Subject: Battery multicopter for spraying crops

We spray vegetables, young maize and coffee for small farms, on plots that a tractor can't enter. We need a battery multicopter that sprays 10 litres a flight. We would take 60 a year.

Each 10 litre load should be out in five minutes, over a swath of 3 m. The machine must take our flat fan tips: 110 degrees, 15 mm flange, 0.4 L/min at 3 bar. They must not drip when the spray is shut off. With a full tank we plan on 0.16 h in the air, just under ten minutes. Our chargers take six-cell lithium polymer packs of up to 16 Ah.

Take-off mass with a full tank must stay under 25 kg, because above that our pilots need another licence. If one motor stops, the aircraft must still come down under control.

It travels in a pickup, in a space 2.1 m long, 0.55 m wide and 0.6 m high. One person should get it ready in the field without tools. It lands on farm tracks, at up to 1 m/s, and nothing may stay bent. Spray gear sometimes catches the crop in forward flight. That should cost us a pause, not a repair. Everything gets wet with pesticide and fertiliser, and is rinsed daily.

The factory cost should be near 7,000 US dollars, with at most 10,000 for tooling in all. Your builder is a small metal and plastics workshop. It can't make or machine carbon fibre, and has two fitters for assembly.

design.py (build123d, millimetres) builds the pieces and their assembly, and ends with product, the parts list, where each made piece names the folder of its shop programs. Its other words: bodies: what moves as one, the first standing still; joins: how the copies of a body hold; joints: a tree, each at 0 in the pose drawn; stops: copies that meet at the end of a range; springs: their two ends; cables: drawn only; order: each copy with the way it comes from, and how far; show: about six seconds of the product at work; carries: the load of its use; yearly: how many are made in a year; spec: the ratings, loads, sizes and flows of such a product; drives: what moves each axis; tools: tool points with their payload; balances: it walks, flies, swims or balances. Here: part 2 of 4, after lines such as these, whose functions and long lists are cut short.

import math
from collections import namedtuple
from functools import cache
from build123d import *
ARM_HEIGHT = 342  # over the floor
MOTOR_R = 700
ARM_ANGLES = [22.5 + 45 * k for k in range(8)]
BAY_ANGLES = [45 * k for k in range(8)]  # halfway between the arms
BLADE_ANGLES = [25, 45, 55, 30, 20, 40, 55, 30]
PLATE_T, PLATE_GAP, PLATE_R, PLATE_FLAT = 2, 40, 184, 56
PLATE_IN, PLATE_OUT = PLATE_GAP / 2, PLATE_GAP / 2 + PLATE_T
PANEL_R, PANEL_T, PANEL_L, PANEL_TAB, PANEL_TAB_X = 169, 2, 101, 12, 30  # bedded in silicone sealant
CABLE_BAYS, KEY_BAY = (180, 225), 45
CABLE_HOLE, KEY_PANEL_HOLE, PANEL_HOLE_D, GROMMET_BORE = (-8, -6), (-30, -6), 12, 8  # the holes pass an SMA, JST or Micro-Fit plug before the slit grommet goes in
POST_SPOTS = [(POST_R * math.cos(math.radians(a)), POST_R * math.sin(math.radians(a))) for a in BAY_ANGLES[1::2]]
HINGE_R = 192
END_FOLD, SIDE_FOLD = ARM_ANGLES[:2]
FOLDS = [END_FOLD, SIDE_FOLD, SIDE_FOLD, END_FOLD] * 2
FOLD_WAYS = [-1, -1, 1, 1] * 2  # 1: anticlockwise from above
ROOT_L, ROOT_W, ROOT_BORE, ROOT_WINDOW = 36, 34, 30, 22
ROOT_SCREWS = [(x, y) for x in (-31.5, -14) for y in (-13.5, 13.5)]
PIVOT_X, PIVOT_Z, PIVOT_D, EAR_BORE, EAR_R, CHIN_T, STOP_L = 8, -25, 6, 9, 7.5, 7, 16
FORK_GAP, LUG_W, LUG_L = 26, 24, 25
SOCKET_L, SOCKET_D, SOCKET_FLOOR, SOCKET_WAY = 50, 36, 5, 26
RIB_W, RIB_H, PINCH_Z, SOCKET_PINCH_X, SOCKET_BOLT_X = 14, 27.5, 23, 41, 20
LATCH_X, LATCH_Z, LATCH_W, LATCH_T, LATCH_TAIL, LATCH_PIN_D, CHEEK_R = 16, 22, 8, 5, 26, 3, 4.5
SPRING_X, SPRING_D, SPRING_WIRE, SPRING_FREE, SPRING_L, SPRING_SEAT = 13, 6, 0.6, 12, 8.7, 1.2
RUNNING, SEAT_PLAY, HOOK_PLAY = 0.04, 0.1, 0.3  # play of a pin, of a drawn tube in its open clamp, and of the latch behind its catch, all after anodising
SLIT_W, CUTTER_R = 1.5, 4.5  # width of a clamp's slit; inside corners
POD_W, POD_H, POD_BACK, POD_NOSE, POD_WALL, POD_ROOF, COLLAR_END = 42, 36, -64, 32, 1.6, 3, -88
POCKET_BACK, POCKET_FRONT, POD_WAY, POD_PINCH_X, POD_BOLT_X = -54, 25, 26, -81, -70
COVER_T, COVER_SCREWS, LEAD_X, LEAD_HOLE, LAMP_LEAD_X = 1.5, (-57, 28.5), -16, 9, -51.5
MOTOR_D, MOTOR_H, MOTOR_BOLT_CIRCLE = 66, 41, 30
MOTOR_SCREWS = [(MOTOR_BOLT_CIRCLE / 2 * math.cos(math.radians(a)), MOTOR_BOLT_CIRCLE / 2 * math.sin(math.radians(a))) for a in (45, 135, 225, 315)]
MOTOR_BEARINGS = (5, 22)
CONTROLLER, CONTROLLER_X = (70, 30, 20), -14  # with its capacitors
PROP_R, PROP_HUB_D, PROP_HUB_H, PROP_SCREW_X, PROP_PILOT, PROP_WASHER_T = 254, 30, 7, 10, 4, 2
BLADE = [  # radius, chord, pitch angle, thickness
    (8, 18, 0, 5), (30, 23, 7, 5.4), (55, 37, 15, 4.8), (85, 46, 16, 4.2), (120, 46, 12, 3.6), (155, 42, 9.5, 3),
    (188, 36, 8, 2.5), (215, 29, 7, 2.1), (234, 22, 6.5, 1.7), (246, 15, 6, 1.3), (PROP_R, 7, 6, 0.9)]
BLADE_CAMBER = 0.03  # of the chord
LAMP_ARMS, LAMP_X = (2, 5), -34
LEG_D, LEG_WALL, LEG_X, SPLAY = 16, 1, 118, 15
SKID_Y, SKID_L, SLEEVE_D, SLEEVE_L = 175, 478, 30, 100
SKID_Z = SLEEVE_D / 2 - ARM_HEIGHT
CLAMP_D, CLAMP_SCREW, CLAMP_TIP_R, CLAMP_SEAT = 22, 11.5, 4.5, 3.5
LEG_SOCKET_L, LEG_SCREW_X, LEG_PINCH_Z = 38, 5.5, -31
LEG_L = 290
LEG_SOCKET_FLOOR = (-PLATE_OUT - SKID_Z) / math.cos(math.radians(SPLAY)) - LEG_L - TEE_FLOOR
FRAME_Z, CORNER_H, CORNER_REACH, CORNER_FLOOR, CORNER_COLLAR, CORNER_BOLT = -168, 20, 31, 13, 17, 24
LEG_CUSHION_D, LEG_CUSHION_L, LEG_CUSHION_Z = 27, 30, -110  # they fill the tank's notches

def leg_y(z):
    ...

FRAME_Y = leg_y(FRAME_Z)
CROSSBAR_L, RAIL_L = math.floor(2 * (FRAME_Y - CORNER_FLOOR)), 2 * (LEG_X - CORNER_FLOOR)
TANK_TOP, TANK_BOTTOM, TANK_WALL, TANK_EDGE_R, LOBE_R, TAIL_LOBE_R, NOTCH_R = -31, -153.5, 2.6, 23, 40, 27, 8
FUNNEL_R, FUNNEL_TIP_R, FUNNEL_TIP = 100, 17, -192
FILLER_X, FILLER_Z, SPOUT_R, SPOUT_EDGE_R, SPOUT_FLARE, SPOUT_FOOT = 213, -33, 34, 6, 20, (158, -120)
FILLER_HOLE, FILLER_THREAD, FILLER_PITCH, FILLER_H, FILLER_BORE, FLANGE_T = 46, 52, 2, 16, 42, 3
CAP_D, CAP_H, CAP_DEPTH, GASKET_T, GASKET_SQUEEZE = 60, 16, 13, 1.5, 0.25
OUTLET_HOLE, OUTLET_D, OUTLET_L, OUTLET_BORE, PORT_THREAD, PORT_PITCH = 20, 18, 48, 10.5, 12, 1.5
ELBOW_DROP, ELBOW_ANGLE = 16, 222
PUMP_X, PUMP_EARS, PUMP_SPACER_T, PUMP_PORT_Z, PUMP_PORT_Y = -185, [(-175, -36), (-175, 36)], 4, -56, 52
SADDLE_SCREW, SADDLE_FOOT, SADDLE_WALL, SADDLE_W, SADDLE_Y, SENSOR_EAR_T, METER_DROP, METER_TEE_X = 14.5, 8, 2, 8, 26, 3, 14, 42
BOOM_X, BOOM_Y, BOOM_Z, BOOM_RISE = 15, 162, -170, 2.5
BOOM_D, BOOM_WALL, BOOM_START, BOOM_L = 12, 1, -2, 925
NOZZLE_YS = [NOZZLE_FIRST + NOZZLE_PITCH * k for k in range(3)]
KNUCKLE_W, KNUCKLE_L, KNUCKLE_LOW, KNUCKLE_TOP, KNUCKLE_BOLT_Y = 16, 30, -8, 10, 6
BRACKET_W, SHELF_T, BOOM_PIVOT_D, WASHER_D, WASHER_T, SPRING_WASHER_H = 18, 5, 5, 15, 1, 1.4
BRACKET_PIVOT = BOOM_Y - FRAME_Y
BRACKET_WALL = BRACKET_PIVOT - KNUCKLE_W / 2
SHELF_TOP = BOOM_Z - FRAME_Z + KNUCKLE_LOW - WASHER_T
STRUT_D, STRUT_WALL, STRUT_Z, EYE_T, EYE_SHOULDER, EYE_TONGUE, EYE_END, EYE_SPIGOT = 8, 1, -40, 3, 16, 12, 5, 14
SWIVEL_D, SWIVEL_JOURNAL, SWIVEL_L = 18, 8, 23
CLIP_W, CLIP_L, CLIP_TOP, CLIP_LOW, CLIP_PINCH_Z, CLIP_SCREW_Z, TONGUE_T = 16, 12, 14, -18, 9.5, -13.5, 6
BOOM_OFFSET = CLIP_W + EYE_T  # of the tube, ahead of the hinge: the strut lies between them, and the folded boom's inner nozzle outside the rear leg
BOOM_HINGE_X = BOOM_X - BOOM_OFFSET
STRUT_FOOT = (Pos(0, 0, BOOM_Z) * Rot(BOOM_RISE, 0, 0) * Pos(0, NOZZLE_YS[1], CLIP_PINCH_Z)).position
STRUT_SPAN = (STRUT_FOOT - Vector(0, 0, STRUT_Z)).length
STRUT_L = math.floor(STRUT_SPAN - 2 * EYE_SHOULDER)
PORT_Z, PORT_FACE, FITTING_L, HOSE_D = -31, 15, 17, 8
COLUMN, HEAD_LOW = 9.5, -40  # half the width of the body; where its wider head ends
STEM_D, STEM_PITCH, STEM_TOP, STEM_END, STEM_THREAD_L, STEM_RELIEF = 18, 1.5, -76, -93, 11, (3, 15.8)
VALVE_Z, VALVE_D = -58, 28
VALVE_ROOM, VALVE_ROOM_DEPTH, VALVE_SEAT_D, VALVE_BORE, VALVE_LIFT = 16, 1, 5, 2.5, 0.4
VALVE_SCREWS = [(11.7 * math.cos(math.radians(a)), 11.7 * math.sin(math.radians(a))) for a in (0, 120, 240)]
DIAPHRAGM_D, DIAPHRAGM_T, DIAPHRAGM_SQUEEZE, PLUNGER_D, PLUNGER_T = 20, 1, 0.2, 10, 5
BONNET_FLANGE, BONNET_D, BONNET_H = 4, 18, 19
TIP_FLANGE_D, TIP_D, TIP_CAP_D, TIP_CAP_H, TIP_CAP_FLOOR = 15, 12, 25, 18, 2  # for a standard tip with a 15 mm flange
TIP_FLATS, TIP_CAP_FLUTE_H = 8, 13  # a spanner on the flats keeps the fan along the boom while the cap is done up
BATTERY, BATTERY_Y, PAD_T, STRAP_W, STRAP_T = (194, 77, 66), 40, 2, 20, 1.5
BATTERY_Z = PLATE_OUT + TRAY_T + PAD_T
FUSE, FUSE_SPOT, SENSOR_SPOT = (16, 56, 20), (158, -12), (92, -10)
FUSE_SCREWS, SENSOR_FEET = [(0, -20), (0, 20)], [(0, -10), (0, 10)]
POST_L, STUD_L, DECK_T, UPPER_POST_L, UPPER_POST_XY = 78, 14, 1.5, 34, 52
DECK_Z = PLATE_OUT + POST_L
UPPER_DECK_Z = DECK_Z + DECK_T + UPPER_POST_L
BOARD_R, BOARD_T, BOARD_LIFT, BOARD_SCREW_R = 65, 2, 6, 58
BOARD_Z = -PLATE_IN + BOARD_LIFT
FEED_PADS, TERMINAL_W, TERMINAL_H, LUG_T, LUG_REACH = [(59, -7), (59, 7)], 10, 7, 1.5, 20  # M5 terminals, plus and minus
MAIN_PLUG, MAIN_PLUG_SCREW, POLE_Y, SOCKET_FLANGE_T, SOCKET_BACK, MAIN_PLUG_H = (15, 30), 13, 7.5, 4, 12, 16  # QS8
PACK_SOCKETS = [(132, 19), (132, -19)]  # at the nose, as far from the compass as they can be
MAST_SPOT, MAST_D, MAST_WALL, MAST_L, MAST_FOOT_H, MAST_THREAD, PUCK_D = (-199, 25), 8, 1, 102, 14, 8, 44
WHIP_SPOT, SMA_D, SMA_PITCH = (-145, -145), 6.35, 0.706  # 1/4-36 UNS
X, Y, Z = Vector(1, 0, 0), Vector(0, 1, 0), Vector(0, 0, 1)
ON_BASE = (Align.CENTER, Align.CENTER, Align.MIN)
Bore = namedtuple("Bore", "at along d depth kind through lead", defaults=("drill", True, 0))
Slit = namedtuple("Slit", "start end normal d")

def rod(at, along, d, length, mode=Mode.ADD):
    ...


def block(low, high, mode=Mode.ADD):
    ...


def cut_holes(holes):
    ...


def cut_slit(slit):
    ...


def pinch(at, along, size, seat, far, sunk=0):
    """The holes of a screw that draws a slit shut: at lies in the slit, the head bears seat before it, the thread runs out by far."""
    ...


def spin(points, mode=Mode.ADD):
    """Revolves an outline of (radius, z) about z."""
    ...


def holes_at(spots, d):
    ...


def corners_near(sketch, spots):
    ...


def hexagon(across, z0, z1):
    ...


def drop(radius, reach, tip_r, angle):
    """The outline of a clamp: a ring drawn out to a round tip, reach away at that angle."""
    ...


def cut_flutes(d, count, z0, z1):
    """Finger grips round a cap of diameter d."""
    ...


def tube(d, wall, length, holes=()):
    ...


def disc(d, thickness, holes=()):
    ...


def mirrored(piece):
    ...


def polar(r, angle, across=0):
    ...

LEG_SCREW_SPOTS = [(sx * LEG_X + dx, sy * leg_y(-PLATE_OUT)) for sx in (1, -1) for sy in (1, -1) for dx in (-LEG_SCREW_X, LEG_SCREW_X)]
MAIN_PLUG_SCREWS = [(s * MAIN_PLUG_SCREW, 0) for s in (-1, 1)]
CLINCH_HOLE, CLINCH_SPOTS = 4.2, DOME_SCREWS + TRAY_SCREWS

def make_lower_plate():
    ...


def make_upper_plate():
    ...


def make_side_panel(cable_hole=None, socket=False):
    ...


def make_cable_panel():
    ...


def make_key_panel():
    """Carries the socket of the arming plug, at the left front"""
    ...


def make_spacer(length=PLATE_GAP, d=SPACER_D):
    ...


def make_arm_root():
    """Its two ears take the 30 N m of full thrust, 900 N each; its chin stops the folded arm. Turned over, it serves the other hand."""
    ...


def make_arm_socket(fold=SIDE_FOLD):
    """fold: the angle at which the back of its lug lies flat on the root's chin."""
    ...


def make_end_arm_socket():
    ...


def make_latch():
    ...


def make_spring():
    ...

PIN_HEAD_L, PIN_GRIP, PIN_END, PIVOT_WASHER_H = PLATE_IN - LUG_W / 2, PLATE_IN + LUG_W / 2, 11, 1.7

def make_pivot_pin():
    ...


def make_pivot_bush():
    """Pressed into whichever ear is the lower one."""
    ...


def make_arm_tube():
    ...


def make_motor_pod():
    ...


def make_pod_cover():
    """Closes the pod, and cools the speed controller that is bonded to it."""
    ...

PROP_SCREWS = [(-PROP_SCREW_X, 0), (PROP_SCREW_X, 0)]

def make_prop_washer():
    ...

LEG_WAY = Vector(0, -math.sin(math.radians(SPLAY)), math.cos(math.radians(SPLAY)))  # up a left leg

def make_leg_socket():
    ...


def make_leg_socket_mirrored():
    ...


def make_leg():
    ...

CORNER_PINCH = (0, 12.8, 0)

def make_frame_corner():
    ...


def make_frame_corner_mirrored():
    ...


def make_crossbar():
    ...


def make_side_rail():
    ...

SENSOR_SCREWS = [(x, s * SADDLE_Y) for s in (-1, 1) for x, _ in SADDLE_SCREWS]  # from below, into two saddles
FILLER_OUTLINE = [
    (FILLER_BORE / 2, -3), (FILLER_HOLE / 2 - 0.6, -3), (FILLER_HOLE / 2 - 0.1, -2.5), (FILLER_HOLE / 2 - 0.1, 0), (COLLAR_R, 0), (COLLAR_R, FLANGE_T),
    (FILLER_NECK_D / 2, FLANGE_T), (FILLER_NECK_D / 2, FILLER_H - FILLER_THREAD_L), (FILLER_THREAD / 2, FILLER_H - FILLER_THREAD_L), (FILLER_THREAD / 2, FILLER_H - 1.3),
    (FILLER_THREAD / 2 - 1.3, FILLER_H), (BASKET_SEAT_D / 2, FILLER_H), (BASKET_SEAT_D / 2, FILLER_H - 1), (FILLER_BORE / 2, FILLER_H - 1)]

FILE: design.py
def make_filler_collar():
    """Spin-welded into the spout."""
    with BuildPart() as part:
        spin(FILLER_OUTLINE)
    return part.part


CAP_THREAD_L, CAP_RELIEF_D, CAP_FLUTES, CAP_FLUTE_Z, CAP_VALVE_D = 9, FILLER_THREAD + 0.5, 12, 6, 6
CAP_OUTLINE = [(FILLER_THREAD / 2, 0), (CAP_D / 2, 0), (CAP_D / 2, CAP_H - 1.5), (CAP_D / 2 - 1.5, CAP_H), (CAP_VALVE_D / 2, CAP_H), (CAP_VALVE_D / 2, CAP_DEPTH),
               (CAP_RELIEF_D / 2, CAP_DEPTH), (CAP_RELIEF_D / 2, CAP_THREAD_L), (FILLER_THREAD / 2, CAP_THREAD_L)]


def make_filler_cap():
    """A duckbill valve in its hole lets air into the tank and no liquid out"""
    with BuildPart() as part:
        spin(CAP_OUTLINE)
        cut_flutes(CAP_D, CAP_FLUTES, CAP_FLUTE_Z, CAP_H)
    return part.part


def make_cap_gasket():
    return disc(FILLER_THREAD + 0.3, GASKET_T, [([(0, 0)], FILLER_BORE - 2)])


PORT_DEPTH = 11
OUTLET_OUTLINE = [
    (OUTLET_BORE / 2, 3), (OUTLET_BORE / 2, PORT_DEPTH - OUTLET_L), (PORT_THREAD / 2, PORT_DEPTH - OUTLET_L), (PORT_THREAD / 2, -OUTLET_L),
    (OUTLET_D / 2 - 0.5, -OUTLET_L), (OUTLET_D / 2, 0.5 - OUTLET_L), (OUTLET_D / 2, -14), (12, -FLANGE_T), (16, -FLANGE_T), (16, 0),
    (OUTLET_HOLE / 2 - 0.1, 0), (OUTLET_HOLE / 2 - 0.1, 2.5), (OUTLET_HOLE / 2 - 0.6, 3)]


def make_outlet_stub():
    """Spin-welded under the funnel; its M12 x 1.5 port takes a push-in elbow."""
    with BuildPart() as part:
        spin(OUTLET_OUTLINE)
    return part.part


PUMP_SPACER_D, PUMP_SPACER_BORE = 10, 3.2


def make_pump_spacer():
    return disc(PUMP_SPACER_D, PUMP_SPACER_T, [([(0, 0)], PUMP_SPACER_BORE)])


# ---------------------------------------------------------------- boom
BRACKET_HOLES = [
    Bore((BRACKET_W / 2, 0, 0), -X, LEG_D + SEAT_PLAY, BRACKET_W, "bore", lead=0.5),
    Bore((0, BRACKET_PIVOT, SHELF_TOP), -Z, BOOM_PIVOT_D + 0.2, SHELF_T, "ream"),
    *pinch((0, -CLAMP_SCREW, 0), Z, 3, CLAMP_SEAT, 9, 10)]
BRACKET_SLIT = Slit((-36, -30, 0), (36, -30, 0), Z, 50)


def make_boom_bracket():
    low, tip = SHELF_TOP - SHELF_T, BRACKET_PIVOT + 8
    with BuildPart() as part:
        with BuildSketch(Plane.YZ) as side:
            add(drop(CLAMP_D / 2 - 0.5, CLAMP_SCREW, CLAMP_TIP_R, 180))
            Polygon((-3, -8), (14, low), (tip, low), (tip, SHELF_TOP), (BRACKET_WALL, SHELF_TOP), (BRACKET_WALL, 4), (2, 9), align=None)
            fillet(corners_near(side, [(14, low), (0, -10.5), (6, 8.5)]), 8)
        extrude(amount=BRACKET_W / 2, both=True)
        cut_holes(BRACKET_HOLES)
        cut_slit(BRACKET_SLIT)
    return part.part


BOOM_WAY = Vector(0, math.cos(math.radians(BOOM_RISE)), math.sin(math.radians(BOOM_RISE)))
KNUCKLE_HOLES = [
    Bore(X * BOOM_OFFSET + BOOM_WAY * (KNUCKLE_L + 0.5), -BOOM_WAY, BOOM_D + SEAT_PLAY, KNUCKLE_L + 0.5 - BOOM_START, "bore", False),
    Bore((0, 0, KNUCKLE_LOW), Z, BOOM_PIVOT_D, KNUCKLE_TOP - KNUCKLE_LOW, "tap"),
    Bore((BOOM_OFFSET, KNUCKLE_BOLT_Y, KNUCKLE_LOW), Z, 3.2, KNUCKLE_TOP - KNUCKLE_LOW)]


def make_boom_knuckle():
    """Its back stops the boom when it is spread, its flank when it is folded."""
    r = KNUCKLE_W / 2
    with BuildPart() as part:
        with BuildSketch(Plane.XY.offset(KNUCKLE_LOW)) as plan:
            Polygon((-r, -r), (BOOM_OFFSET + r, -r), (BOOM_OFFSET + r, KNUCKLE_L), (BOOM_OFFSET - r, KNUCKLE_L), (BOOM_OFFSET - r, r + 2), (-r, r + 2), align=None)
            fillet(corners_near(plan, [(-r, -r)]), r + 1)
            fillet(corners_near(plan, [(BOOM_OFFSET - r, r + 2), (BOOM_OFFSET + r, -r)]), 7)
            fillet(corners_near(plan, [(-r, r + 2), (BOOM_OFFSET - r, KNUCKLE_L), (BOOM_OFFSET + r, KNUCKLE_L)]), 1)
        extrude(amount=KNUCKLE_TOP - KNUCKLE_LOW)
        cut_holes(KNUCKLE_HOLES)
    return part.part


def make_friction_washer():
    return disc(WASHER_D, WASHER_T, [([(0, 0)], BOOM_PIVOT_D + 0.3)])


def make_boom_knuckle_mirrored():
    return mirrored(make_boom_knuckle())


BOLT_WAY = Vector(BOOM_WAY.Y, 0, BOOM_WAY.Z)  # upright, as the tube sees it; the bolt is near the tube's end, where it is hardly bent
BOOM_HOLES = [Bore(Z * (KNUCKLE_BOLT_Y / BOOM_WAY.Y - BOOM_START) + BOLT_WAY * (BOOM_D / 2 + 0.2), -BOLT_WAY, 3.2, BOOM_D + 0.4)]


def make_boom():
    return tube(BOOM_D, BOOM_WALL, BOOM_L, BOOM_HOLES)


def make_strut():
    return tube(STRUT_D, STRUT_WALL, STRUT_L)


EYE_SPIGOT_R = STRUT_D / 2 - STRUT_WALL - 0.05  # bond line
EYE_OUTLINE = [(0, -EYE_END), (3, -EYE_END), (4, 1 - EYE_END), (4, EYE_SHOULDER), (EYE_SPIGOT_R, EYE_SHOULDER), (EYE_SPIGOT_R, EYE_SHOULDER + EYE_SPIGOT - 0.5),
               (EYE_SPIGOT_R - 0.5, EYE_SHOULDER + EYE_SPIGOT), (0, EYE_SHOULDER + EYE_SPIGOT)]
EYE_HOLES = [Bore((EYE_T / 2, 0, 0), -X, 3.2, EYE_T)]


def make_strut_eye():
    with BuildPart() as part:
        spin(EYE_OUTLINE)
        for s in (-1, 1):
            block((s * EYE_T / 2, -5, -EYE_END), (s * 5, 5, EYE_TONGUE), Mode.SUBTRACT)
        cut_holes(EYE_HOLES)
    return part.part


SWIVEL_EYE = -PLATE_OUT - STRUT_Z  # it hangs journal up, so its z points down
SWIVEL_GRIP, SWIVEL_JOURNAL_R = PLATE_T + 0.1, SWIVEL_JOURNAL / 2 - 0.05  # the washer seats on the journal's end, so the screw leaves it free to turn
SWIVEL_OUTLINE = [(0, -SWIVEL_GRIP), (SWIVEL_JOURNAL_R, -SWIVEL_GRIP), (SWIVEL_JOURNAL_R, 0), (SWIVEL_D / 2, 0), (SWIVEL_D / 2, SWIVEL_L - 1), (SWIVEL_D / 2 - 1, SWIVEL_L), (0, SWIVEL_L)]
SWIVEL_HOLES = [Bore((0, 0, -SWIVEL_GRIP), Z, 5, 12.5, "tap", False), Bore((CLIP_W / 2, 0, SWIVEL_EYE), -X, 3, 8.5, "tap", False)]


def make_strut_swivel():
    with BuildPart() as part:
        spin(SWIVEL_OUTLINE)
        block((CLIP_W / 2, -10, 0), (10, 10, 30), Mode.SUBTRACT)
        cut_holes(SWIVEL_HOLES)
    return part.part


CLIP_HOLES = [
    Bore((0, CLIP_L / 2, 0), -Y, BOOM_D + SEAT_PLAY, CLIP_L, "bore", lead=0.4),
    *pinch((0, 0, CLIP_PINCH_Z), -X, 3, CLIP_W / 2, CLIP_W / 2),
    Bore((CLIP_W / 2, 0, CLIP_SCREW_Z), -X, 3.4, (CLIP_W - TONGUE_T) / 2),
    Bore((-TONGUE_T / 2, 0, CLIP_SCREW_Z), -X, 3, (CLIP_W - TONGUE_T) / 2, "tap")]
CLIP_SLIT = Slit((0, -32, 29), (0, 32, 29), X, 50)
TONGUE_TOP = -8.6


def make_nozzle_clamp():
    with BuildPart() as part:
        with BuildSketch(Plane.XZ) as side:
            with Locations((0, (CLIP_TOP + CLIP_LOW) / 2)):
                Rectangle(CLIP_W, CLIP_TOP - CLIP_LOW)
            fillet(side.vertices().group_by(Axis.Y)[-1], 1.5)
            with Locations((0, TONGUE_TOP + 0.3 - 10)):
                SlotOverall(20, TONGUE_T + 0.1, rotation=90, mode=Mode.SUBTRACT)
        extrude(amount=CLIP_L / 2, both=True)
        cut_holes(CLIP_HOLES)
        cut_slit(CLIP_SLIT)
    return part.part


VALVE_PLANE = Plane((0, PORT_FACE, VALVE_Z), x_dir=-Z, z_dir=Y)
STEM_RELIEF_Z = STEM_END + STEM_THREAD_L
STEM_OUTLINE = [
    (0, STEM_END), (STEM_D / 2 - 0.9, STEM_END), (STEM_D / 2, STEM_END + 0.9), (STEM_D / 2, STEM_RELIEF_Z), (STEM_RELIEF[1] / 2, STEM_RELIEF_Z),
    (STEM_RELIEF[1] / 2, STEM_RELIEF_Z + STEM_RELIEF[0]), (STEM_D / 2, STEM_RELIEF_Z + STEM_RELIEF[0]), (STEM_D / 2, STEM_TOP), (0, STEM_TOP)]
# The liquid runs from the hose ports down a slanted hole into the ring round the seat, lifts the diaphragm, and leaves through the seat and the stem
STEM_HOLES = [Bore((0, 0, STEM_END), Z, 5, VALVE_Z + 1.5 - STEM_END, "drill", False), Bore((0, 0, STEM_END), Z, 9.6, 19, "flat", False)]
NOZZLE_HOLES = [
    Bore((0, PORT_FACE, PORT_Z), -Y, PORT_THREAD, 2 * PORT_FACE, "tap"),
    Bore((0, PORT_FACE, VALVE_Z + 4.8), (Z - Y).normalized(), 3, 24),
    Bore(VALVE_PLANE.origin, -Y, VALVE_BORE, PORT_FACE),
    *(Bore(VALVE_PLANE.from_local_coords(spot), -Y, 1.7, 10.5, "drill", False) for spot in VALVE_SCREWS),
    Bore((TONGUE_T / 2, 0, CLIP_SCREW_Z), -X, 3.2, TONGUE_T)]


def make_nozzle_body():
    """Hose tee, anti-drip valve and tip holder in one."""
    with BuildPart() as part:
        with BuildSketch(Plane.XZ) as side:
            with Locations((0, (CLIP_LOW + STEM_TOP) / 2)):
                Rectangle(2 * COLUMN, CLIP_LOW - STEM_TOP)
            with Locations((0, VALVE_Z)):
                Circle(VALVE_D / 2)
            fillet([v for v in side.vertices() if abs(abs(v.X) - COLUMN) < 0.01 and abs(v.Y - VALVE_Z) < VALVE_D / 2], CUTTER_R)
        extrude(amount=PORT_FACE, both=True)
        block((-VALVE_D, -PORT_FACE, STEM_TOP), (VALVE_D, -COLUMN, HEAD_LOW), Mode.SUBTRACT)
        with BuildSketch(VALVE_PLANE):
            with Locations((VALVE_D / 2, 0)):
                Rectangle(VALVE_D, 2 * VALVE_D)
            Circle(VALVE_D / 2, mode=Mode.SUBTRACT)
        extrude(amount=COLUMN - PORT_FACE, mode=Mode.SUBTRACT)
        with BuildSketch(Plane.XZ):
            with Locations((0, TONGUE_TOP - 7)):
                SlotOverall(14, TONGUE_T - 0.1, rotation=90)
        extrude(amount=CLIP_L / 2, both=True)
        spin(STEM_OUTLINE)
        with BuildSketch(VALVE_PLANE):
            Circle(VALVE_ROOM / 2)
            Circle(VALVE_SEAT_D / 2, mode=Mode.SUBTRACT)
        extrude(amount=-VALVE_ROOM_DEPTH, mode=Mode.SUBTRACT)
        cut_holes(NOZZLE_HOLES + STEM_HOLES)
    return part.part


def make_diaphragm():
    return disc(DIAPHRAGM_D, DIAPHRAGM_T)


PLUNGER_OUTLINE = [(0, 0), (PLUNGER_D / 2 - 0.5, 0), (PLUNGER_D / 2, 0.5), (PLUNGER_D / 2, PLUNGER_T), (2.1, PLUNGER_T), (2.1, PLUNGER_T + 4), (1.6, PLUNGER_T + 4.5), (0, PLUNGER_T + 4.5)]
PLUNGER_TOP = DIAPHRAGM_T + PLUNGER_T


def make_plunger():
    with BuildPart() as part:
        spin(PLUNGER_OUTLINE)
    return part.part


VENT_D = 1.5
BONNET_OUTLINE = [(VENT_D / 2, 0), (VALVE_D / 2, 0), (VALVE_D / 2, BONNET_FLANGE), (BONNET_D / 2, BONNET_FLANGE), (BONNET_D / 2, BONNET_H - 2), (BONNET_D / 2 - 2, BONNET_H), (VENT_D / 2, BONNET_H)]
BONNET_BORES = [  # diameter and depth: for the spring, the plunger, the diaphragm's lift, and its squeezed rim
    (SPRING_D + 0.6, PLUNGER_TOP + SPRING_L), (PLUNGER_D + 0.1, PLUNGER_TOP + VALVE_LIFT), (VALVE_ROOM, DIAPHRAGM_T + 0.8), (DIAPHRAGM_D + 0.5, DIAPHRAGM_T - DIAPHRAGM_SQUEEZE)]
BONNET_HOLES = [Bore((x, y, BONNET_FLANGE), -Z, 2.3, BONNET_FLANGE) for x, y in VALVE_SCREWS]


def make_valve_bonnet():
    with BuildPart() as part:
        spin(BONNET_OUTLINE)
        for d, depth in BONNET_BORES:
            rod((0, 0, 0), Z, d, depth, Mode.SUBTRACT)
        cut_holes(BONNET_HOLES)
    return part.part


TIP_CAP_THREAD_L, TIP_CAP_CORE, TIP_CAP_HOLE, TIP_CAP_NOSE = 13.2, STEM_D - STEM_PITCH, TIP_D + 0.2, 5
TIP_CAP_OUTLINE = [
    (TIP_CAP_HOLE / 2, 0), (TIP_CAP_D / 2 - 4, 0), (TIP_CAP_D / 2, TIP_CAP_NOSE), (TIP_CAP_D / 2, TIP_CAP_H), (STEM_D / 2, TIP_CAP_H), (STEM_D / 2, TIP_CAP_H - TIP_CAP_THREAD_L),
    (TIP_CAP_CORE / 2, TIP_CAP_H - TIP_CAP_THREAD_L), (TIP_CAP_CORE / 2, TIP_CAP_FLOOR), (TIP_CAP_HOLE / 2, TIP_CAP_FLOOR)]


def make_tip_cap():
    with BuildPart() as part:
        spin(TIP_CAP_OUTLINE)
        cut_flutes(TIP_CAP_D, 6, 0, TIP_CAP_FLUTE_H)
    return part.part


def make_tip_gasket():
    return disc(TIP_FLANGE_D, GASKET_T, [([(0, 0)], 9)])


# ---------------------------------------------------------------- bought units
def make_motor_base():
    with BuildPart() as part:
        spin([(8, 0), (23, 0), (23, 4), (21, 5.5), (10, 5.5), (10, MOTOR_BEARINGS[1] + 5), (8, MOTOR_BEARINGS[1] + 5)])
        cut_holes([Bore((x, y, 0), Z, 4, 5.5) for x, y in MOTOR_SCREWS] + [Bore((LEAD_X, 0, 0), Z, 8, 5.5)])
    return part.part


def make_motor_winding():
    """24 wound teeth."""
    with BuildPart() as part:
        with BuildSketch(Plane.XY.offset(9)):
            Circle(18.5)
            with PolarLocations(23, 24):
                Rectangle(10.6, 4.2)
            Circle(10, mode=Mode.SUBTRACT)
        extrude(amount=19)
    return part.part


def make_motor_bearing():
    """688, 8 x 16 x 5, with its shields."""
    with BuildPart() as part:
        spin([(4.02, 0), (5.3, 0), (5.3, 0.4), (6.9, 0.4), (6.9, 0), (8, 0), (8, 5), (6.9, 5), (6.9, 4.6), (5.3, 4.6), (5.3, 5), (4.02, 5)])
    return part.part


def make_motor_bell():
    """Shaft, spoked cap and back iron with 28 magnets."""
    r = MOTOR_D / 2
    with BuildPart() as part:
        spin([(0, 1), (5.2, 1), (5.2, MOTOR_BEARINGS[0] - 0.05), (4, MOTOR_BEARINGS[0] - 0.05), (4, MOTOR_BEARINGS[1] + 5.05), (5.2, MOTOR_BEARINGS[1] + 5.05), (5.2, 32), (14, 32), (r - 2, 30),
              (r - 2, 6), (r - 0.6, 6), (r, 6.6), (r, 30.5), (r - 2.5, 33), (PROP_HUB_D / 2 + 1, 36), (PROP_HUB_D / 2 - 1, 38), (PROP_HUB_D / 2 - 1, MOTOR_H),
              (PROP_PILOT / 2, MOTOR_H), (PROP_PILOT / 2, MOTOR_H + 6), (0, MOTOR_H + 6)])
        with BuildSketch(Plane.XY.offset(10)):
            with PolarLocations(r - 3, 28):
                Rectangle(2.4, 5.2)
        extrude(amount=17)
        with BuildSketch(Plane.XY.offset(29)):
            with PolarLocations(0, 6):
                SlotArc(Edge.make_circle(23, start_angle=-13, end_angle=13), 9)
        extrude(amount=8, mode=Mode.SUBTRACT)
        cut_holes([Bore((x, y, MOTOR_H), -Z, 3, 8) for x, y in PROP_SCREWS])
    return part.part


def aerofoil(r, chord, pitch, thickness):
    """A blade's section at radius r; its leading edge points to +y."""
    with BuildSketch(Plane.YZ.offset(r)) as section:
        with BuildLine():
            back = [(-0.58, 0), (-0.3, 0.3), (0.1, 0.55), (0.34, 0.36), (0.42, 0), (0.33, -0.32), (0.05, -0.42), (-0.3, -0.27), (-0.58, -0.1)]
            camber = BLADE_CAMBER * chord * (r > PROP_HUB_D)
            points = [polar(u * chord, pitch, v * thickness + camber * (1 - (2 * u + 0.16) ** 2)) for u, v in back]
            add(Edge.make_spline([Vector(p) for p in points], parameters=list(range(len(points)))))
            Line(points[-1], points[0])
        make_face()
    return section.sketch.face()


@cache
def make_propeller():
    """20 x 6.5 inch, turning anticlockwise."""
    with BuildPart() as part:
        blade = loft([Pos(0, 0, PROP_HUB_H / 2) * aerofoil(*row) for row in BLADE], mode=Mode.PRIVATE)
        rod((0, 0, 0), Z, PROP_HUB_D, PROP_HUB_H)
        with PolarLocations(0, 2):
            add(blade)
        cut_holes([Bore((x, y, 0), Z, 3.1, PROP_HUB_H) for x, y in PROP_SCREWS] + [Bore((0, 0, 0), Z, PROP_PILOT + 0.05, PROP_HUB_H)])
    return part.part


def make_clockwise_propeller():
    return mirrored(make_propeller())


def case(length, width, height, sockets=(), radius=3):
    """The case of an electronic unit. sockets: (x, y, width along x, width along y) of the plugs in its sides."""
    with BuildPart() as part:
        with BuildSketch():
            RectangleRounded(length, width, radius)
        extrude(amount=height)
        chamfer(part.edges().group_by(Axis.Z)[-1], 1)
        for x, y, along, across in sockets:
            with Locations((x, y, height / 2)):
                Box(along, across, 5)
    return part.part


def make_battery():
    """On its nose: a seven-way balance socket, and a tab to draw it out by."""
    nose = BATTERY[0] / 2
    with BuildPart() as part:
        Box(*BATTERY)
        fillet(part.edges(), 4)
        block((nose, 13, -10), (nose + 6, 19, 10))
        block((nose + 1, 14, -9), (nose + 6, 18, 9), Mode.SUBTRACT)
        block((nose, 26, -11), (nose + 24, 28, 11))
    return part.part


def make_strap():
    """Lengthwise round a pack, the tray and the upper plate."""
    top = BATTERY_Z + BATTERY[2] - PLATE_IN
    with BuildPart() as part:
        for grow, mode in ((STRAP_T, Mode.ADD), (0, Mode.SUBTRACT)):
            with BuildSketch(Plane.XZ) as loop:
                with Locations((0, top / 2)):
                    Rectangle(BATTERY[0] + 2 * grow, top + 2 * grow)
                fillet(loop.vertices().group_by(Axis.Y)[-1], 4 + grow)
                fillet(loop.vertices().group_by(Axis.Y)[0], 2 + grow)
            extrude(amount=STRAP_W / 2, both=True, mode=mode)
    return part.part


def make_main_socket():
    """z = 0 is the back of the plate or panel, in which its mouth lies flush."""
    with BuildPart() as part:
        with BuildSketch():
            RectangleRounded(2 * MAIN_PLUG_SCREW + 8, MAIN_PLUG[1] + 4, 4)
            holes_at(MAIN_PLUG_SCREWS, 3)
        extrude(amount=-SOCKET_FLANGE_T)
        with BuildSketch(Plane.XY.offset(-SOCKET_BACK)):
            RectangleRounded(*MAIN_PLUG, 3)
        extrude(amount=SOCKET_BACK + PLATE_T)
        block((-5.5, -13, -7), (5.5, 13, PLATE_T), Mode.SUBTRACT)
    return part.part


def make_pack_plug():
    with BuildPart() as part:
        block((-5.52, -13.02, -7), (5.52, 13.02, PLATE_T))
        with BuildSketch(Plane.XY.offset(PLATE_T)):
            RectangleRounded(*MAIN_PLUG, 3)
        extrude(amount=MAIN_PLUG_H - PLATE_T)
    return part.part


def make_main_plug():
    """The arming plug: a loop of cable joins its poles, and is its handle."""
    with BuildPart() as part:
        add(make_pack_plug())
        with BuildSketch(Plane.XY.offset(MAIN_PLUG_H)):
            with Locations((0, 11)):
                Circle(3.25)
        revolve(axis=Axis((0, 0, MAIN_PLUG_H), X), revolution_arc=180)
    return part.part


def make_feed_terminal():
    with BuildPart() as part:
        Box(TERMINAL_W, TERMINAL_W, TERMINAL_H, align=ON_BASE)
        cut_holes([Bore((0, 0, 0), Z, 5, TERMINAL_H)])
    return part.part


def make_cable_lug():
    with BuildPart() as part:
        with BuildSketch():
            with Locations((2.5, 0)):
                SlotOverall(TERMINAL_W + 5, TERMINAL_W)
            Circle(2.65, mode=Mode.SUBTRACT)
        extrude(amount=LUG_T)
        rod((8, 0, 3.5), X, 7, LUG_REACH - 8)
    return part.part


SENSOR_EYE = BOARD_Z + BOARD_T + TERMINAL_H + 3.5 + PLATE_IN


def make_current_sensor():
    """A Hall sensor round the plus lead; its eye passes the lug."""
    with BuildPart() as part:
        block((-6, -14, 0), (6, 14, SENSOR_EYE + 11))
        cut_holes([Bore((-6, 0, SENSOR_EYE), X, 13, 12), *(Bore((x, y, 0), Z, 3, 6) for x, y in SENSOR_FEET)])
    return part.part


def make_main_fuse():
    with BuildPart() as part:
        add(case(*FUSE))
        cut_holes([Bore((x, y, 0), Z, 3, 6) for x, y in FUSE_SCREWS])
    return part.part


def make_grommet():
    """Slit, so that it goes round leads that already have their plugs."""
    r, bore = PANEL_HOLE_D / 2, GROMMET_BORE / 2
    with BuildPart() as part:
        spin([(bore, -1.5), (r + 1.5, -1.5), (r + 1.5, 0), (r + 0.1, 0), (r + 0.1, PANEL_T), (r + 1.5, PANEL_T), (r + 0.5, PANEL_T + 1.5), (bore, PANEL_T + 1.5)])
    return part.part


def make_cap_valve():
    """z = 0 is the cap's top."""
    r = CAP_VALVE_D / 2 + 0.15
    with BuildPart() as part:
        spin([(1.5, 1), (r + 1.5, 1), (r + 1.5, 0), (r, 0), (r, CAP_DEPTH - CAP_H - 1), (1, -10), (0, -10), (0, -8.5), (1.5, -4)])
    return part.part


ARM_SOCKET_L, ARM_PLUG_NOSE, ARM_PLUG_L = 10.5, 7.5, 16


def xt60_section(inset=0.0):
    """An XT60, lying; its chamfered side keys it."""
    with BuildSketch() as end:
        with Locations((0, 4.1)):
            Rectangle(15.6 - 2 * inset, 8.2 - 2 * inset)
        chamfer(end.vertices().group_by(Axis.X)[0], 2.4 - inset / 2)
    return Plane.YZ * end.sketch


def make_board_socket():
    with BuildPart() as part:
        extrude(xt60_section(), ARM_SOCKET_L, dir=X)
        extrude(xt60_section(1), ARM_SOCKET_L + ARM_PLUG_NOSE, dir=X)
    return part.part


def make_arm_plug():
    with BuildPart() as part:
        extrude(xt60_section(), ARM_PLUG_L, dir=X)
        extrude(xt60_section(1.02), ARM_PLUG_NOSE, dir=X, mode=Mode.SUBTRACT)
    return part.part


def make_signal_plug():
    with BuildPart() as part:
        Box(4.5, 10, 8, align=ON_BASE)
        block((2, -2, 2), (3, 2, 8))
    return part.part


def make_satellite_antenna():
    with BuildPart() as part:
        spin([(MAST_D / 2 + 0.05, -8), (6, -8), (7.5, 0), (PUCK_D / 2 - 2, 0), (PUCK_D / 2, 2), (PUCK_D / 2, 8), (PUCK_D / 2 - 5, 12), (0, 13), (0, 0), (MAST_D / 2 + 0.05, 0)])
    return part.part


def make_whip_antenna():
    with BuildPart() as part:
        spin([(0, 8), (SMA_D / 2, 8), (SMA_D / 2, 0), (4.5, 0), (4.5, -12), (3.2, -16), (2.6, -64), (1.5, -66), (0, -66)])
    return part.part


def make_lamp():
    """Its origin is the pod cover's rear screw."""
    with BuildPart() as part:
        with BuildSketch():
            with Locations((LAMP_X - COVER_SCREWS[0], 0)):
                SlotOverall(66, 24)
        extrude(amount=-11)
        fillet(part.edges().group_by(Axis.Z)[0], 6)
        cut_holes([Bore((0, 0, 0), -Z, 3.2, 4), Bore((0, 0, -4), -Z, 6.4, 8)])
    return part.part


BUFFER_H = -PLATE_OUT - TANK_TOP + 1  # squeezed by 1


def make_buffer():
    with BuildPart() as part:
        spin([(0, -BUFFER_H), (8, -BUFFER_H), (10, 2 - BUFFER_H), (10, 0), (2, 0), (2, -5), (0, -5)])
    return part.part


PUMP_JOINT, PUMP_HEAD_SCREWS = -44, [polar(27, 30 + 60 * k) for k in range(6)]


def make_pump_motor():
    ears = [(x - PUMP_X, y) for x, y in PUMP_EARS]
    with BuildPart() as part:
        spin([(0, 0), (27, 0), (29, -2), (29, PUMP_JOINT), (25, PUMP_JOINT), (25, -3), (8, -3), (8, -8), (3.02, -8), (3.02, -3), (0, -3)])
        with BuildSketch():
            with Locations((ears[0][0], 0)):
                SlotCenterToCenter(ears[1][1] - ears[0][1], 12, rotation=90)
            Circle(26, mode=Mode.SUBTRACT)
            holes_at(ears, 3)
        extrude(amount=-7)
        with BuildSketch(Plane.XY.offset(-12)):
            with PolarLocations(29, 18):
                Rectangle(3, 3)
        extrude(amount=-24)
        cut_holes([Bore((x, y, PUMP_JOINT), Z, 3, 7) for x, y in PUMP_HEAD_SCREWS])
    return part.part


def make_pump_rotor():
    """Shaft, magnet rotor and the eccentric that works the diaphragm."""
    with BuildPart() as part:
        spin([(0, -3.05), (3, -3.05), (3, -10), (17, -10), (17, -32), (3, -32), (3, -49), (0, -49)])
        rod((1.5, 0, -36), -Z, 16, 7)
    return part.part


def make_pump_head():
    """With the six screws that hold it on its motor."""
    with BuildPart() as part:
        spin([(3.02, PUMP_JOINT), (31, PUMP_JOINT), (31, -64), (28, -67), (0, -67), (0, -49.05), (3.02, -49.05)])
        for x, y in PUMP_HEAD_SCREWS:
            rod((x, y, -69), Z, 5.4, 5)
            rod((x, y, PUMP_JOINT), Z, 3, 6)
        for s in (-1, 1):
            rod((0, 0, PUMP_PORT_Z), s * Y, 15, PUMP_PORT_Y - 3)
            rod((0, 0, PUMP_PORT_Z), s * Y, 12, PUMP_PORT_Y)
        rod((0, -PUMP_PORT_Y, PUMP_PORT_Z), Y, 6, 2 * PUMP_PORT_Y, Mode.SUBTRACT)
    return part.part


def port_stud():
    """The M12 x 1.5 stud of a push-in fitting, above z = 0, and its hexagon."""
    rod((0, 0, 0), Z, PORT_THREAD, 8)
    hexagon(15, -5, 0)


def make_elbow():
    with BuildPart() as part:
        port_stud()
        rod((0, 0, -5), -Z, 13, ELBOW_DROP + 2)
        rod((0, 0, -ELBOW_DROP), X, 12.6, 22)
        rod((22, 0, -ELBOW_DROP), X, 14, 2)
        rod((0, 0, 8), -Z, 6.5, ELBOW_DROP + 11.5, Mode.SUBTRACT)
        rod((0, 0, -ELBOW_DROP), X, 6, 24, Mode.SUBTRACT)
    return part.part

def make_hose_fitting():
    with BuildPart() as part:
        port_stud()
        rod((0, 0, -5), -Z, 13, FITTING_L - 7)
        rod((0, 0, -5), -Z, 11, FITTING_L - 5)
        rod((0, 0, 8), -Z, 6, FITTING_L + 8, Mode.SUBTRACT)
    return part.part


def make_blanking_plug():
    with BuildPart() as part:
        port_stud()
    return part.part


TEE_DROP, TEE_PORT = 14, 22


def make_hose_tee():
    with BuildPart() as part:
        port_stud()
        rod((0, 0, -5), -Z, 12, TEE_DROP - 5)
        rod((0, 2 - TEE_PORT, -TEE_DROP), Y, 13, 2 * TEE_PORT - 4)
        rod((0, -TEE_PORT, -TEE_DROP), Y, 11, 2 * TEE_PORT)
        rod((0, 0, 8), -Z, 5.5, TEE_DROP + 8, Mode.SUBTRACT)
        rod((0, -TEE_PORT, -TEE_DROP), Y, 6, 2 * TEE_PORT, Mode.SUBTRACT)
    return part.part


METER_OUT, METER_IN = METER_TEE_X - TEE_DROP, -34


def sensor_ears():
    """The flange by which a sensor hangs under a crossbar."""
    with BuildSketch() as flange:
        RectangleRounded(2 * SADDLE_SCREW + 10, 2 * SADDLE_Y + SADDLE_W, 4)
        holes_at(SENSOR_SCREWS, 3.4)
    extrude(flange.sketch, -SENSOR_EAR_T)


def make_flow_meter():
    with BuildPart() as part:
        sensor_ears()
        with BuildSketch():
            RectangleRounded(40, 28, 6)
        extrude(amount=-METER_DROP - 11)
        rod((0, 0, -METER_DROP), X, 18, METER_OUT)
        rod((0, 0, -METER_DROP), -X, 13, -METER_IN)
        rod((METER_IN, 0, -METER_DROP), X, 6, METER_OUT - METER_IN, Mode.SUBTRACT)
        rod((METER_OUT, 0, -METER_DROP), -X, PORT_THREAD, 10, Mode.SUBTRACT)
    return part.part


def make_radar():
    with BuildPart() as part:
        with BuildSketch():
            RectangleRounded(52, 42, 5)
        extrude(amount=-15)
        chamfer(part.edges().group_by(Axis.Z)[0], 2)
        sensor_ears()
    return part.part


def make_strainer(d, tip_d, flange_d, length):
    with BuildPart() as part:
        spin([(d / 2 - 1, -1), (flange_d / 2, -1), (flange_d / 2, 0), (d / 2, 0), (tip_d / 2, length), (0, length), (0, length - 1), (tip_d / 2 - 1, length - 1)])
        with Locations((0, 0, length / 2)):
            Box(d + 2, tip_d / 4, length - 8, mode=Mode.SUBTRACT)
            Box(tip_d / 4, d + 2, length - 8, mode=Mode.SUBTRACT)
    return part.part


def make_spray_tip():
    with BuildPart() as part:
        spin([(3.5, 2), (0.8, -5), (0.8, -7), (TIP_D / 2 - 1.5, -7), (TIP_D / 2, -5), (TIP_D / 2, 0), (TIP_FLANGE_D / 2, 0), (TIP_FLANGE_D / 2, 2)])
        block((-0.6, -6, -8), (0.6, 6, -5.6), Mode.SUBTRACT)
        for s in (-1, 1):
            block((s * TIP_FLATS / 2, -TIP_D, -8), (s * TIP_D, TIP_D, -TIP_CAP_FLOOR), Mode.SUBTRACT)
    return part.part


# ---------------------------------------------------------------- standard parts
def make_screw(d, length, cap=False):
    """ISO 7380 button head, or with cap ISO 4762."""
    head_d, head_h, key = {(3, False): (5.7, 1.65, 2), (4, False): (7.6, 2.2, 2.5), (5, False): (9.5, 2.75, 3), (3, True): (5.5, 3, 2.5), (4, True): (7, 4, 3), (5, True): (8.5, 5, 4)}[d, cap]
    r = head_d / 2
    head = [(r, 0.9 * head_h), (0.9 * r, head_h)] if cap else [(r, 0.15 * head_h), (0.9 * r, 0.42 * head_h), (0.7 * r, 0.76 * head_h), (0.45 * r, head_h)]
    with BuildPart() as part:
        spin([(0, -length), (0.38 * d, -length), (d / 2, 0.12 * d - length), (d / 2, 0), (r, 0), *head, (0, head_h)])
        with BuildSketch(Plane.XY.offset(head_h)):
            RegularPolygon(key / 2, 6, major_radius=False)
        extrude(amount=-0.55 * head_h, mode=Mode.SUBTRACT)
    return part.part


def make_tapping_screw(d=2.2, length=13):
    with BuildPart() as part:
        spin([(0, -length), (0.2, -length), (d / 2, 1.8 - length), (d / 2, 0), (2.1, 0), (2.1, 1.05), (1.4, 1.8), (0, 1.8)])
        with Locations((0, 0, 1.8)):
            Box(2.2, 0.5, 1.8, mode=Mode.SUBTRACT)
            Box(0.5, 2.2, 1.8, mode=Mode.SUBTRACT)
    return part.part


def make_thumb_screw(d, length):
    """DIN 464."""
    with BuildPart() as part:
        spin([(0, -length), (0.38 * d, -length), (d / 2, 0.12 * d - length), (d / 2, 0), (d, 0), (d, 1.5 * d), (2 * d - 0.4, 1.5 * d), (2 * d, 1.5 * d + 0.4),
              (2 * d, 2.4 * d - 0.4), (2 * d - 0.4, 2.4 * d), (0, 2.4 * d)])
        with BuildSketch(Plane.XY.offset(1.5 * d)):
            with PolarLocations(2 * d, 20):
                Rectangle(0.5, 0.5, rotation=45)
        extrude(amount=d, mode=Mode.SUBTRACT)
    return part.part


def make_nut(d, across, height, collar=0):
    with BuildPart() as part:
        hexagon(across, 0, height)
        if collar:
            spin([(0, height), (0.47 * across, height), (0.4 * across, height + collar), (0, height + collar)])
        rod((0, 0, 0), Z, d, height + collar, Mode.SUBTRACT)
    return part.part


def make_spring_washer(d, bore, thickness, height):
    """DIN 6796, pressed part of the way flat."""
    knee = d / 2 - 1.25
    with BuildPart() as part:
        spin([(d / 2, 0), (d / 2, thickness), (knee, height), (bore / 2, height), (bore / 2, height - thickness), (knee, 0)])
    return part.part


def make_clinch_nut():
    with BuildPart() as part:
        spin([(1.5, -0.9), (CLINCH_HOLE / 2, -0.9), (CLINCH_HOLE / 2, 0), (3.15, 0), (3.15, 1.5), (1.5, 1.5)])
    return part.part


def make_bush(hole, bore, length):
    """A nylon cable bush; its flange lies under z = 0."""
    with BuildPart() as part:
        spin([(bore / 2, -0.8), (hole / 2 + 1, -0.8), (hole / 2 + 1, 0), (hole / 2 + 0.04, 0), (hole / 2 + 0.04, length), (bore / 2, length)])
    return part.part


def make_stud(d, length):
    with BuildPart() as part:
        spin([(0, -length), (0.38 * d, -length), (d / 2, 0.12 * d - length), (d / 2, -0.12 * d), (0.38 * d, 0), (0, 0)])
    return part.part


def make_dowel(d, length):
    with BuildPart() as part:
        spin([(0, 0), (0.4 * d, 0), (d / 2, 0.1 * d), (d / 2, length - 0.1 * d), (0.4 * d, length), (0, length)])
    return part.part


# ---------------------------------------------------------------- places
def facing(at, way):
    """A place whose z points that way."""
    return Plane(at, z_dir=way).location


def on(place, spots, z, way=Z):
    return [place * facing((x, y, z), way) for x, y in spots]


def spot(place, *at):
    return [round(v, 3) for v in (place * Pos(*at)).position]


def heading(place, *way):
    return [round(v, 5) for v in ((place * Pos(*way)).position - place.position).normalized()]


BODY = Pos(0, 0, ARM_HEIGHT)
ARMS = [BODY * Rot(0, 0, a) for a in ARM_ANGLES]
ROOTS = [arm * Pos(HINGE_R, 0, 0) for arm in ARMS]
HINGES = [root * Rot(90 * way, 0, 0) for root, way in zip(ROOTS, FOLD_WAYS)]
PIVOTS = [root * Pos(PIVOT_X, -way * PIVOT_Z, 0) for root, way in zip(ROOTS, FOLD_WAYS)]
PODS = [arm * Pos(MOTOR_R, 0, 0) for arm in ARMS]
MOTORS = [pod * Pos(0, 0, POD_H / 2) for pod in PODS]
BELLS = [motor * Rot(0, 0, blade - a) for motor, blade, a in zip(MOTORS, BLADE_ANGLES, ARM_ANGLES)]
PANELS = {a: BODY * Rot(0, 0, a) * Plane((PANEL_R - PANEL_T / 2, 0, 0), x_dir=Y, z_dir=X).location for a in BAY_ANGLES}
KEY = PANELS[KEY_BAY] * Rot(0, 0, 90)
GROMMETS = {a: PANELS[a] * Pos(*hole) for a, hole in (*((a, CABLE_HOLE) for a in CABLE_BAYS), (KEY_BAY, KEY_PANEL_HOLE))}
ARM_BOLTS = [place for root, pod in zip(ROOTS, PODS) for place in (root * Pos(SOCKET_BOLT_X, 0, 0), pod * facing((POD_BOLT_X, 0, 0), Y))]

SIDES = [BODY, BODY * Rot(0, 0, 180)]  # left, right
QUARTERS = [(side, hand) for hand in (1, -1) for side in SIDES]  # the plain pieces, then the mirrored ones
LEG_TOPS = [side * Pos(hand * LEG_X, leg_y(-PLATE_OUT), -PLATE_OUT) * Rot(SPLAY, 0, 0) for side, hand in QUARTERS]
CORNERS = [side * Pos(hand * LEG_X, FRAME_Y, FRAME_Z) for side, hand in QUARTERS]
HANDS = [hand for side, hand in QUARTERS]
SKIDS = [side * Pos(0, SKID_Y, SKID_Z) * Rot(SPLAY, 0, 0) for side in SIDES]
TEES = [skid * Pos(s * LEG_X, 0, 0) for skid in SKIDS for s in (-1, 1)]
SKID_ENDS = [skid * facing((s * SKID_L / 2, 0, 0), s * X) for skid in SKIDS for s in (-1, 1)]
CROSSBARS = [BODY * Plane((s * LEG_X, 0, FRAME_Z), x_dir=-X, z_dir=Y).location for s in (1, -1)]
METER = BODY * Pos(-LEG_X, 0, FRAME_Z - LEG_D / 2)
RADAR = BODY * Pos(LEG_X, 0, FRAME_Z - LEG_D / 2)  # under the front crossbar, where no hose, skid or nozzle lies within 40 degrees of its beam's axis
SADDLES = [unit * Pos(0, s * SADDLE_Y, LEG_D / 2) for unit in (METER, RADAR) for s in (-1, 1)]
LEG_CUSHION_DROP = (-PLATE_OUT - LEG_CUSHION_Z) / LEG_WAY.Z + LEG_CUSHION_L / 2

FILLER = BODY * Pos(FILLER_X, 0, FILLER_Z)
OUTLET = BODY * Pos(0, 0, FUNNEL_TIP)
ELBOW = OUTLET * Pos(0, 0, -OUTLET_L) * Rot(0, 0, ELBOW_ANGLE)
PUMP = BODY * Pos(PUMP_X, 0, -PLATE_OUT - PUMP_SPACER_T)

BOOM_SIDES = (1, -1)  # left, right
BOOM_HINGES = [BODY * Pos(BOOM_HINGE_X, s * BOOM_Y, BOOM_Z) * Rot(0, 0, 90 - 90 * s) for s in BOOM_SIDES]
HINGE_STACK = KNUCKLE_LOW - 2 * WASHER_T - SHELF_T  # under the lower friction washer
BRACKETS = [hinge * Pos(0, -BRACKET_PIVOT, FRAME_Z - BOOM_Z) for hinge in BOOM_HINGES]
BOOM_ROOTS = [hinge * Pos(s * BOOM_OFFSET, 0, 0) for hinge, s in zip(BOOM_HINGES, BOOM_SIDES)]
BOOMS = [root * Rot(BOOM_RISE, 0, 0) for root in BOOM_ROOTS]
NOZZLES = [boom * Pos(0, y, 0) for boom in BOOMS for y in NOZZLE_YS]
CLIPS = [boom * Pos(0, y, 0) * Rot(0, 0, 90 + 90 * s) for boom, s in zip(BOOMS, BOOM_SIDES) for y in NOZZLE_YS]  # screw heads to the tail
VALVES = [nozzle * VALVE_PLANE.location for nozzle in NOZZLES]
INNER_PORTS, OUTER_PORTS = ([nozzle * facing((0, s * PORT_FACE, PORT_Z), -s * Y) for nozzle in NOZZLES] for s in (-1, 1))
SWIVELS = [BODY * Plane((BOOM_HINGE_X, s * BOOM_Y, -PLATE_OUT), x_dir=X, z_dir=-Z).location for s in BOOM_SIDES]
STRUTS = [BODY * Plane((BOOM_X - BOOM_OFFSET / 2, s * BOOM_Y, STRUT_Z), x_dir=-X, z_dir=(0, s * STRUT_FOOT.Y, STRUT_FOOT.Z - STRUT_Z)).location for s in BOOM_SIDES]
EYES = [strut * end for strut in STRUTS for end in (Location(), Pos(0, 0, STRUT_SPAN) * Rot(180, 0, 0))]

BOARD_TOP = BOARD_Z + BOARD_T
PACK_PLUGS = [BODY * Pos(x, y, PLATE_IN) for x, y in PACK_SOCKETS]
PACKS = [BODY * Pos(0, s * BATTERY_Y, BATTERY_Z + BATTERY[2] / 2) * Rot(90 - 90 * s, 0, 0) for s in (1, -1)]  # leads inboard
CAP = FILLER * Pos(0, 0, FILLER_H + GASKET_T - GASKET_SQUEEZE - CAP_DEPTH)
MAST = BODY * Pos(*MAST_SPOT, PLATE_OUT)
DECK = BODY * Pos(0, 0, DECK_Z + DECK_T)
UPPER_DECK = BODY * Pos(0, 0, UPPER_DECK_Z + DECK_T)
POWER_MODULES, RADIO_Y = [(0, 45), (-14, -45)], 40

if __name__ == "__main__":
    m3x6, m3x8, m3x10, m3x12, m3x16, m3x20, m3x25 = (make_screw(3, length) for length in (6, 8, 10, 12, 16, 20, 25))
    m4x8, m4x10 = make_screw(4, 8), make_screw(4, 10)
    cap_m3x10, cap_m3x40, cap_m4x16 = make_screw(3, 10, True), make_screw(3, 40, True), make_screw(4, 16, True)
    lock_m3, tapping, clinch = make_nut(3, 5.5, 2.4, 1.6), make_tapping_screw(), make_clinch_nut()
    spring, socket = make_spring(), make_main_socket()

    def at(places, piece):
        return [place * piece for place in places]

    def within(places, *inner):
        return [place * step for place in places for step in inner]

    assembly = Compound(children=[
        BODY * Pos(0, 0, -PLATE_OUT) * make_lower_plate(),  # Lower plate-1
        BODY * Pos(0, 0, PLATE_IN) * make_upper_plate(),  # Upper plate-1
        *at([PANELS[a] for a in BAY_ANGLES if a not in GROMMETS], make_side_panel()),  # Side panel
        *at([PANELS[a] for a in CABLE_BAYS], make_cable_panel()),  # Cable panel
        PANELS[KEY_BAY] * make_key_panel(),  # Key panel-1
        *at(GROMMETS.values(), make_grommet()),  # Panel grommet
        *at(on(BODY, POST_SPOTS, -PLATE_IN), make_spacer()),  # Spacer
        *at(on(BODY, POST_SPOTS, -PLATE_OUT, -Z), m3x8),  # Spacer screw
        *at(on(BODY, CLINCH_SPOTS, PLATE_IN, -Z), clinch),  # Clinch nut
        *at(HINGES, make_arm_root()),  # Arm root
        *at([p for s in (-1, 1) for root in ROOTS for p in on(root, ROOT_SCREWS, s * PLATE_OUT, s * Z)], m3x8),  # Root screw
        *at(within(PIVOTS, Pos(0, 0, -FORK_GAP / 2)), make_pivot_bush()),  # Pivot bush
        *at(within(PIVOTS, Pos(0, 0, LUG_W / 2)), make_pivot_pin()),  # Pivot pin
        *at(within(PIVOTS, facing((0, 0, -PLATE_IN), -Z)), make_spring_washer(14, 6.4, 1.5, PIVOT_WASHER_H)),  # Pivot washer
        *at(within(PIVOTS, facing((0, 0, -PLATE_IN - PIVOT_WASHER_H), -Z)), make_nut(6, 10, 5.2, 1.8)),  # Pivot nut

        *at([hinge for hinge, fold in zip(HINGES, FOLDS) if fold == SIDE_FOLD], make_arm_socket()),  # Arm socket
        *at([hinge for hinge, fold in zip(HINGES, FOLDS) if fold == END_FOLD], make_end_arm_socket()),  # End arm socket
        *at(within(HINGES, Pos(LATCH_X, 0, LATCH_Z)), make_latch()),  # Latch
        *at(within(HINGES, facing((LATCH_X, -RIB_W / 2, LATCH_Z), Y)), make_dowel(LATCH_PIN_D, RIB_W)),  # Latch pin
        *at(within(HINGES, Pos(LATCH_X + SPRING_X, 0, SOCKET_D / 2 - SPRING_SEAT)), spring),  # Latch spring
        *at(within(ROOTS, Pos(SOCKET_FLOOR, 0, 0) * Rot(0, 90, 0)), make_arm_tube()),  # Arm tube
        *at([p for hinge, pod in zip(HINGES, PODS) for p in (hinge * facing((SOCKET_PINCH_X, RIB_W / 2, -PINCH_Z), Y), pod * facing((POD_PINCH_X, RIB_W / 2, PINCH_Z), Y))], cap_m4x16),  # Arm pinch screw
        *at(within(ARM_BOLTS, Pos(0, 0, ROOT_W / 2)), cap_m3x40),  # Arm bolt
        *at(within(ARM_BOLTS, facing((0, 0, -ROOT_W / 2), -Z)), lock_m3),  # Arm nut
        *at(PODS, make_motor_pod()),  # Motor pod
        *at(within(PODS, Pos(0, 0, -POD_H / 2 - COVER_T)), make_pod_cover()),  # Pod cover
        *at(within(PODS, facing((COVER_SCREWS[1], 0, -POD_H / 2 - COVER_T), -Z))
            + within([pod for k, pod in enumerate(PODS) if k not in LAMP_ARMS], facing((COVER_SCREWS[0], 0, -POD_H / 2 - COVER_T), -Z)), m3x8),  # Cover screw
        *at(within([PODS[k] for k in LAMP_ARMS], Pos(COVER_SCREWS[0], 0, -POD_H / 2 - COVER_T)), make_lamp()),  # Lamp
        *at(within([PODS[k] for k in LAMP_ARMS], facing((COVER_SCREWS[0], 0, -POD_H / 2 - COVER_T - 4), -Z)), m3x12),  # Lamp screw
        *at(within(PODS, Pos(CONTROLLER_X, 0, -POD_H / 2)), case(*CONTROLLER)),  # Speed controller
        *at(within(MOTORS, Pos(LEAD_X, 0, -POD_ROOF)), make_bush(LEAD_HOLE, 7.4, POD_ROOF)),  # Motor lead bush
        *at(MOTORS, make_motor_base()),  # Motor base
        *at(MOTORS, make_motor_winding()),  # Motor winding
        *at(within(MOTORS, *(Pos(0, 0, z) for z in MOTOR_BEARINGS)), make_motor_bearing()),  # Motor bearing
        *at(BELLS, make_motor_bell()),  # Motor bell
        *at([p for motor in MOTORS for p in on(motor, MOTOR_SCREWS, -POD_ROOF, -Z)], m4x8),  # Motor screw
        *at(within(BELLS[0::2], Pos(0, 0, MOTOR_H)), make_propeller()),  # Anticlockwise propeller
        *at(within(BELLS[1::2], Pos(0, 0, MOTOR_H)), make_clockwise_propeller()),  # Clockwise propeller
        *at(within(BELLS, Pos(0, 0, MOTOR_H + PROP_HUB_H)), make_prop_washer()),  # Propeller washer
        *at([p for bell in BELLS for p in on(bell, PROP_SCREWS, MOTOR_H + PROP_HUB_H + PROP_WASHER_T)], m3x16),  # Propeller screw

        *at(LEG_TOPS[:2], make_leg_socket()),  # Leg socket
        *at(LEG_TOPS[2:], make_leg_socket_mirrored()),  # Mirrored leg socket
        *at(on(BODY, LEG_SCREW_SPOTS, -PLATE_IN), m4x10),  # Leg socket screw
        *at([top * facing((hand * CLAMP_SEAT, CLAMP_SCREW, LEG_PINCH_Z), hand * X) for top, hand in zip(LEG_TOPS, HANDS)], cap_m3x10),  # Leg pinch screw
        *at(within(LEG_TOPS, Pos(0, 0, -LEG_SOCKET_FLOOR - LEG_L)), make_leg()),  # Leg
        *at(CORNERS[:2], make_frame_corner()),  # Frame corner
        *at(CORNERS[2:], make_frame_corner_mirrored()),  # Mirrored frame corner
        *at([corner * facing(Vector(CORNER_PINCH) + hand * CLAMP_SEAT * X, hand * X) for corner, hand in zip(CORNERS, HANDS)], cap_m3x10),  # Corner pinch screw
        *at([p for corner, hand in zip(CORNERS, HANDS) for p in on(corner, [(-hand * CORNER_BOLT, 0), (0, -CORNER_BOLT)], CORNER_H / 2)], m3x25),  # Frame bolt
        *at([p for corner, hand in zip(CORNERS, HANDS) for p in on(corner, [(-hand * CORNER_BOLT, 0), (0, -CORNER_BOLT)], -CORNER_H / 2, -Z)], lock_m3),  # Frame nut
        *at(within(CROSSBARS, Pos(0, 0, -CROSSBAR_L / 2)), make_crossbar()),  # Crossbar
        *at(within(SIDES, Plane((-RAIL_L / 2, FRAME_Y, FRAME_Z), x_dir=Y, z_dir=X).location), make_side_rail()),  # Side rail
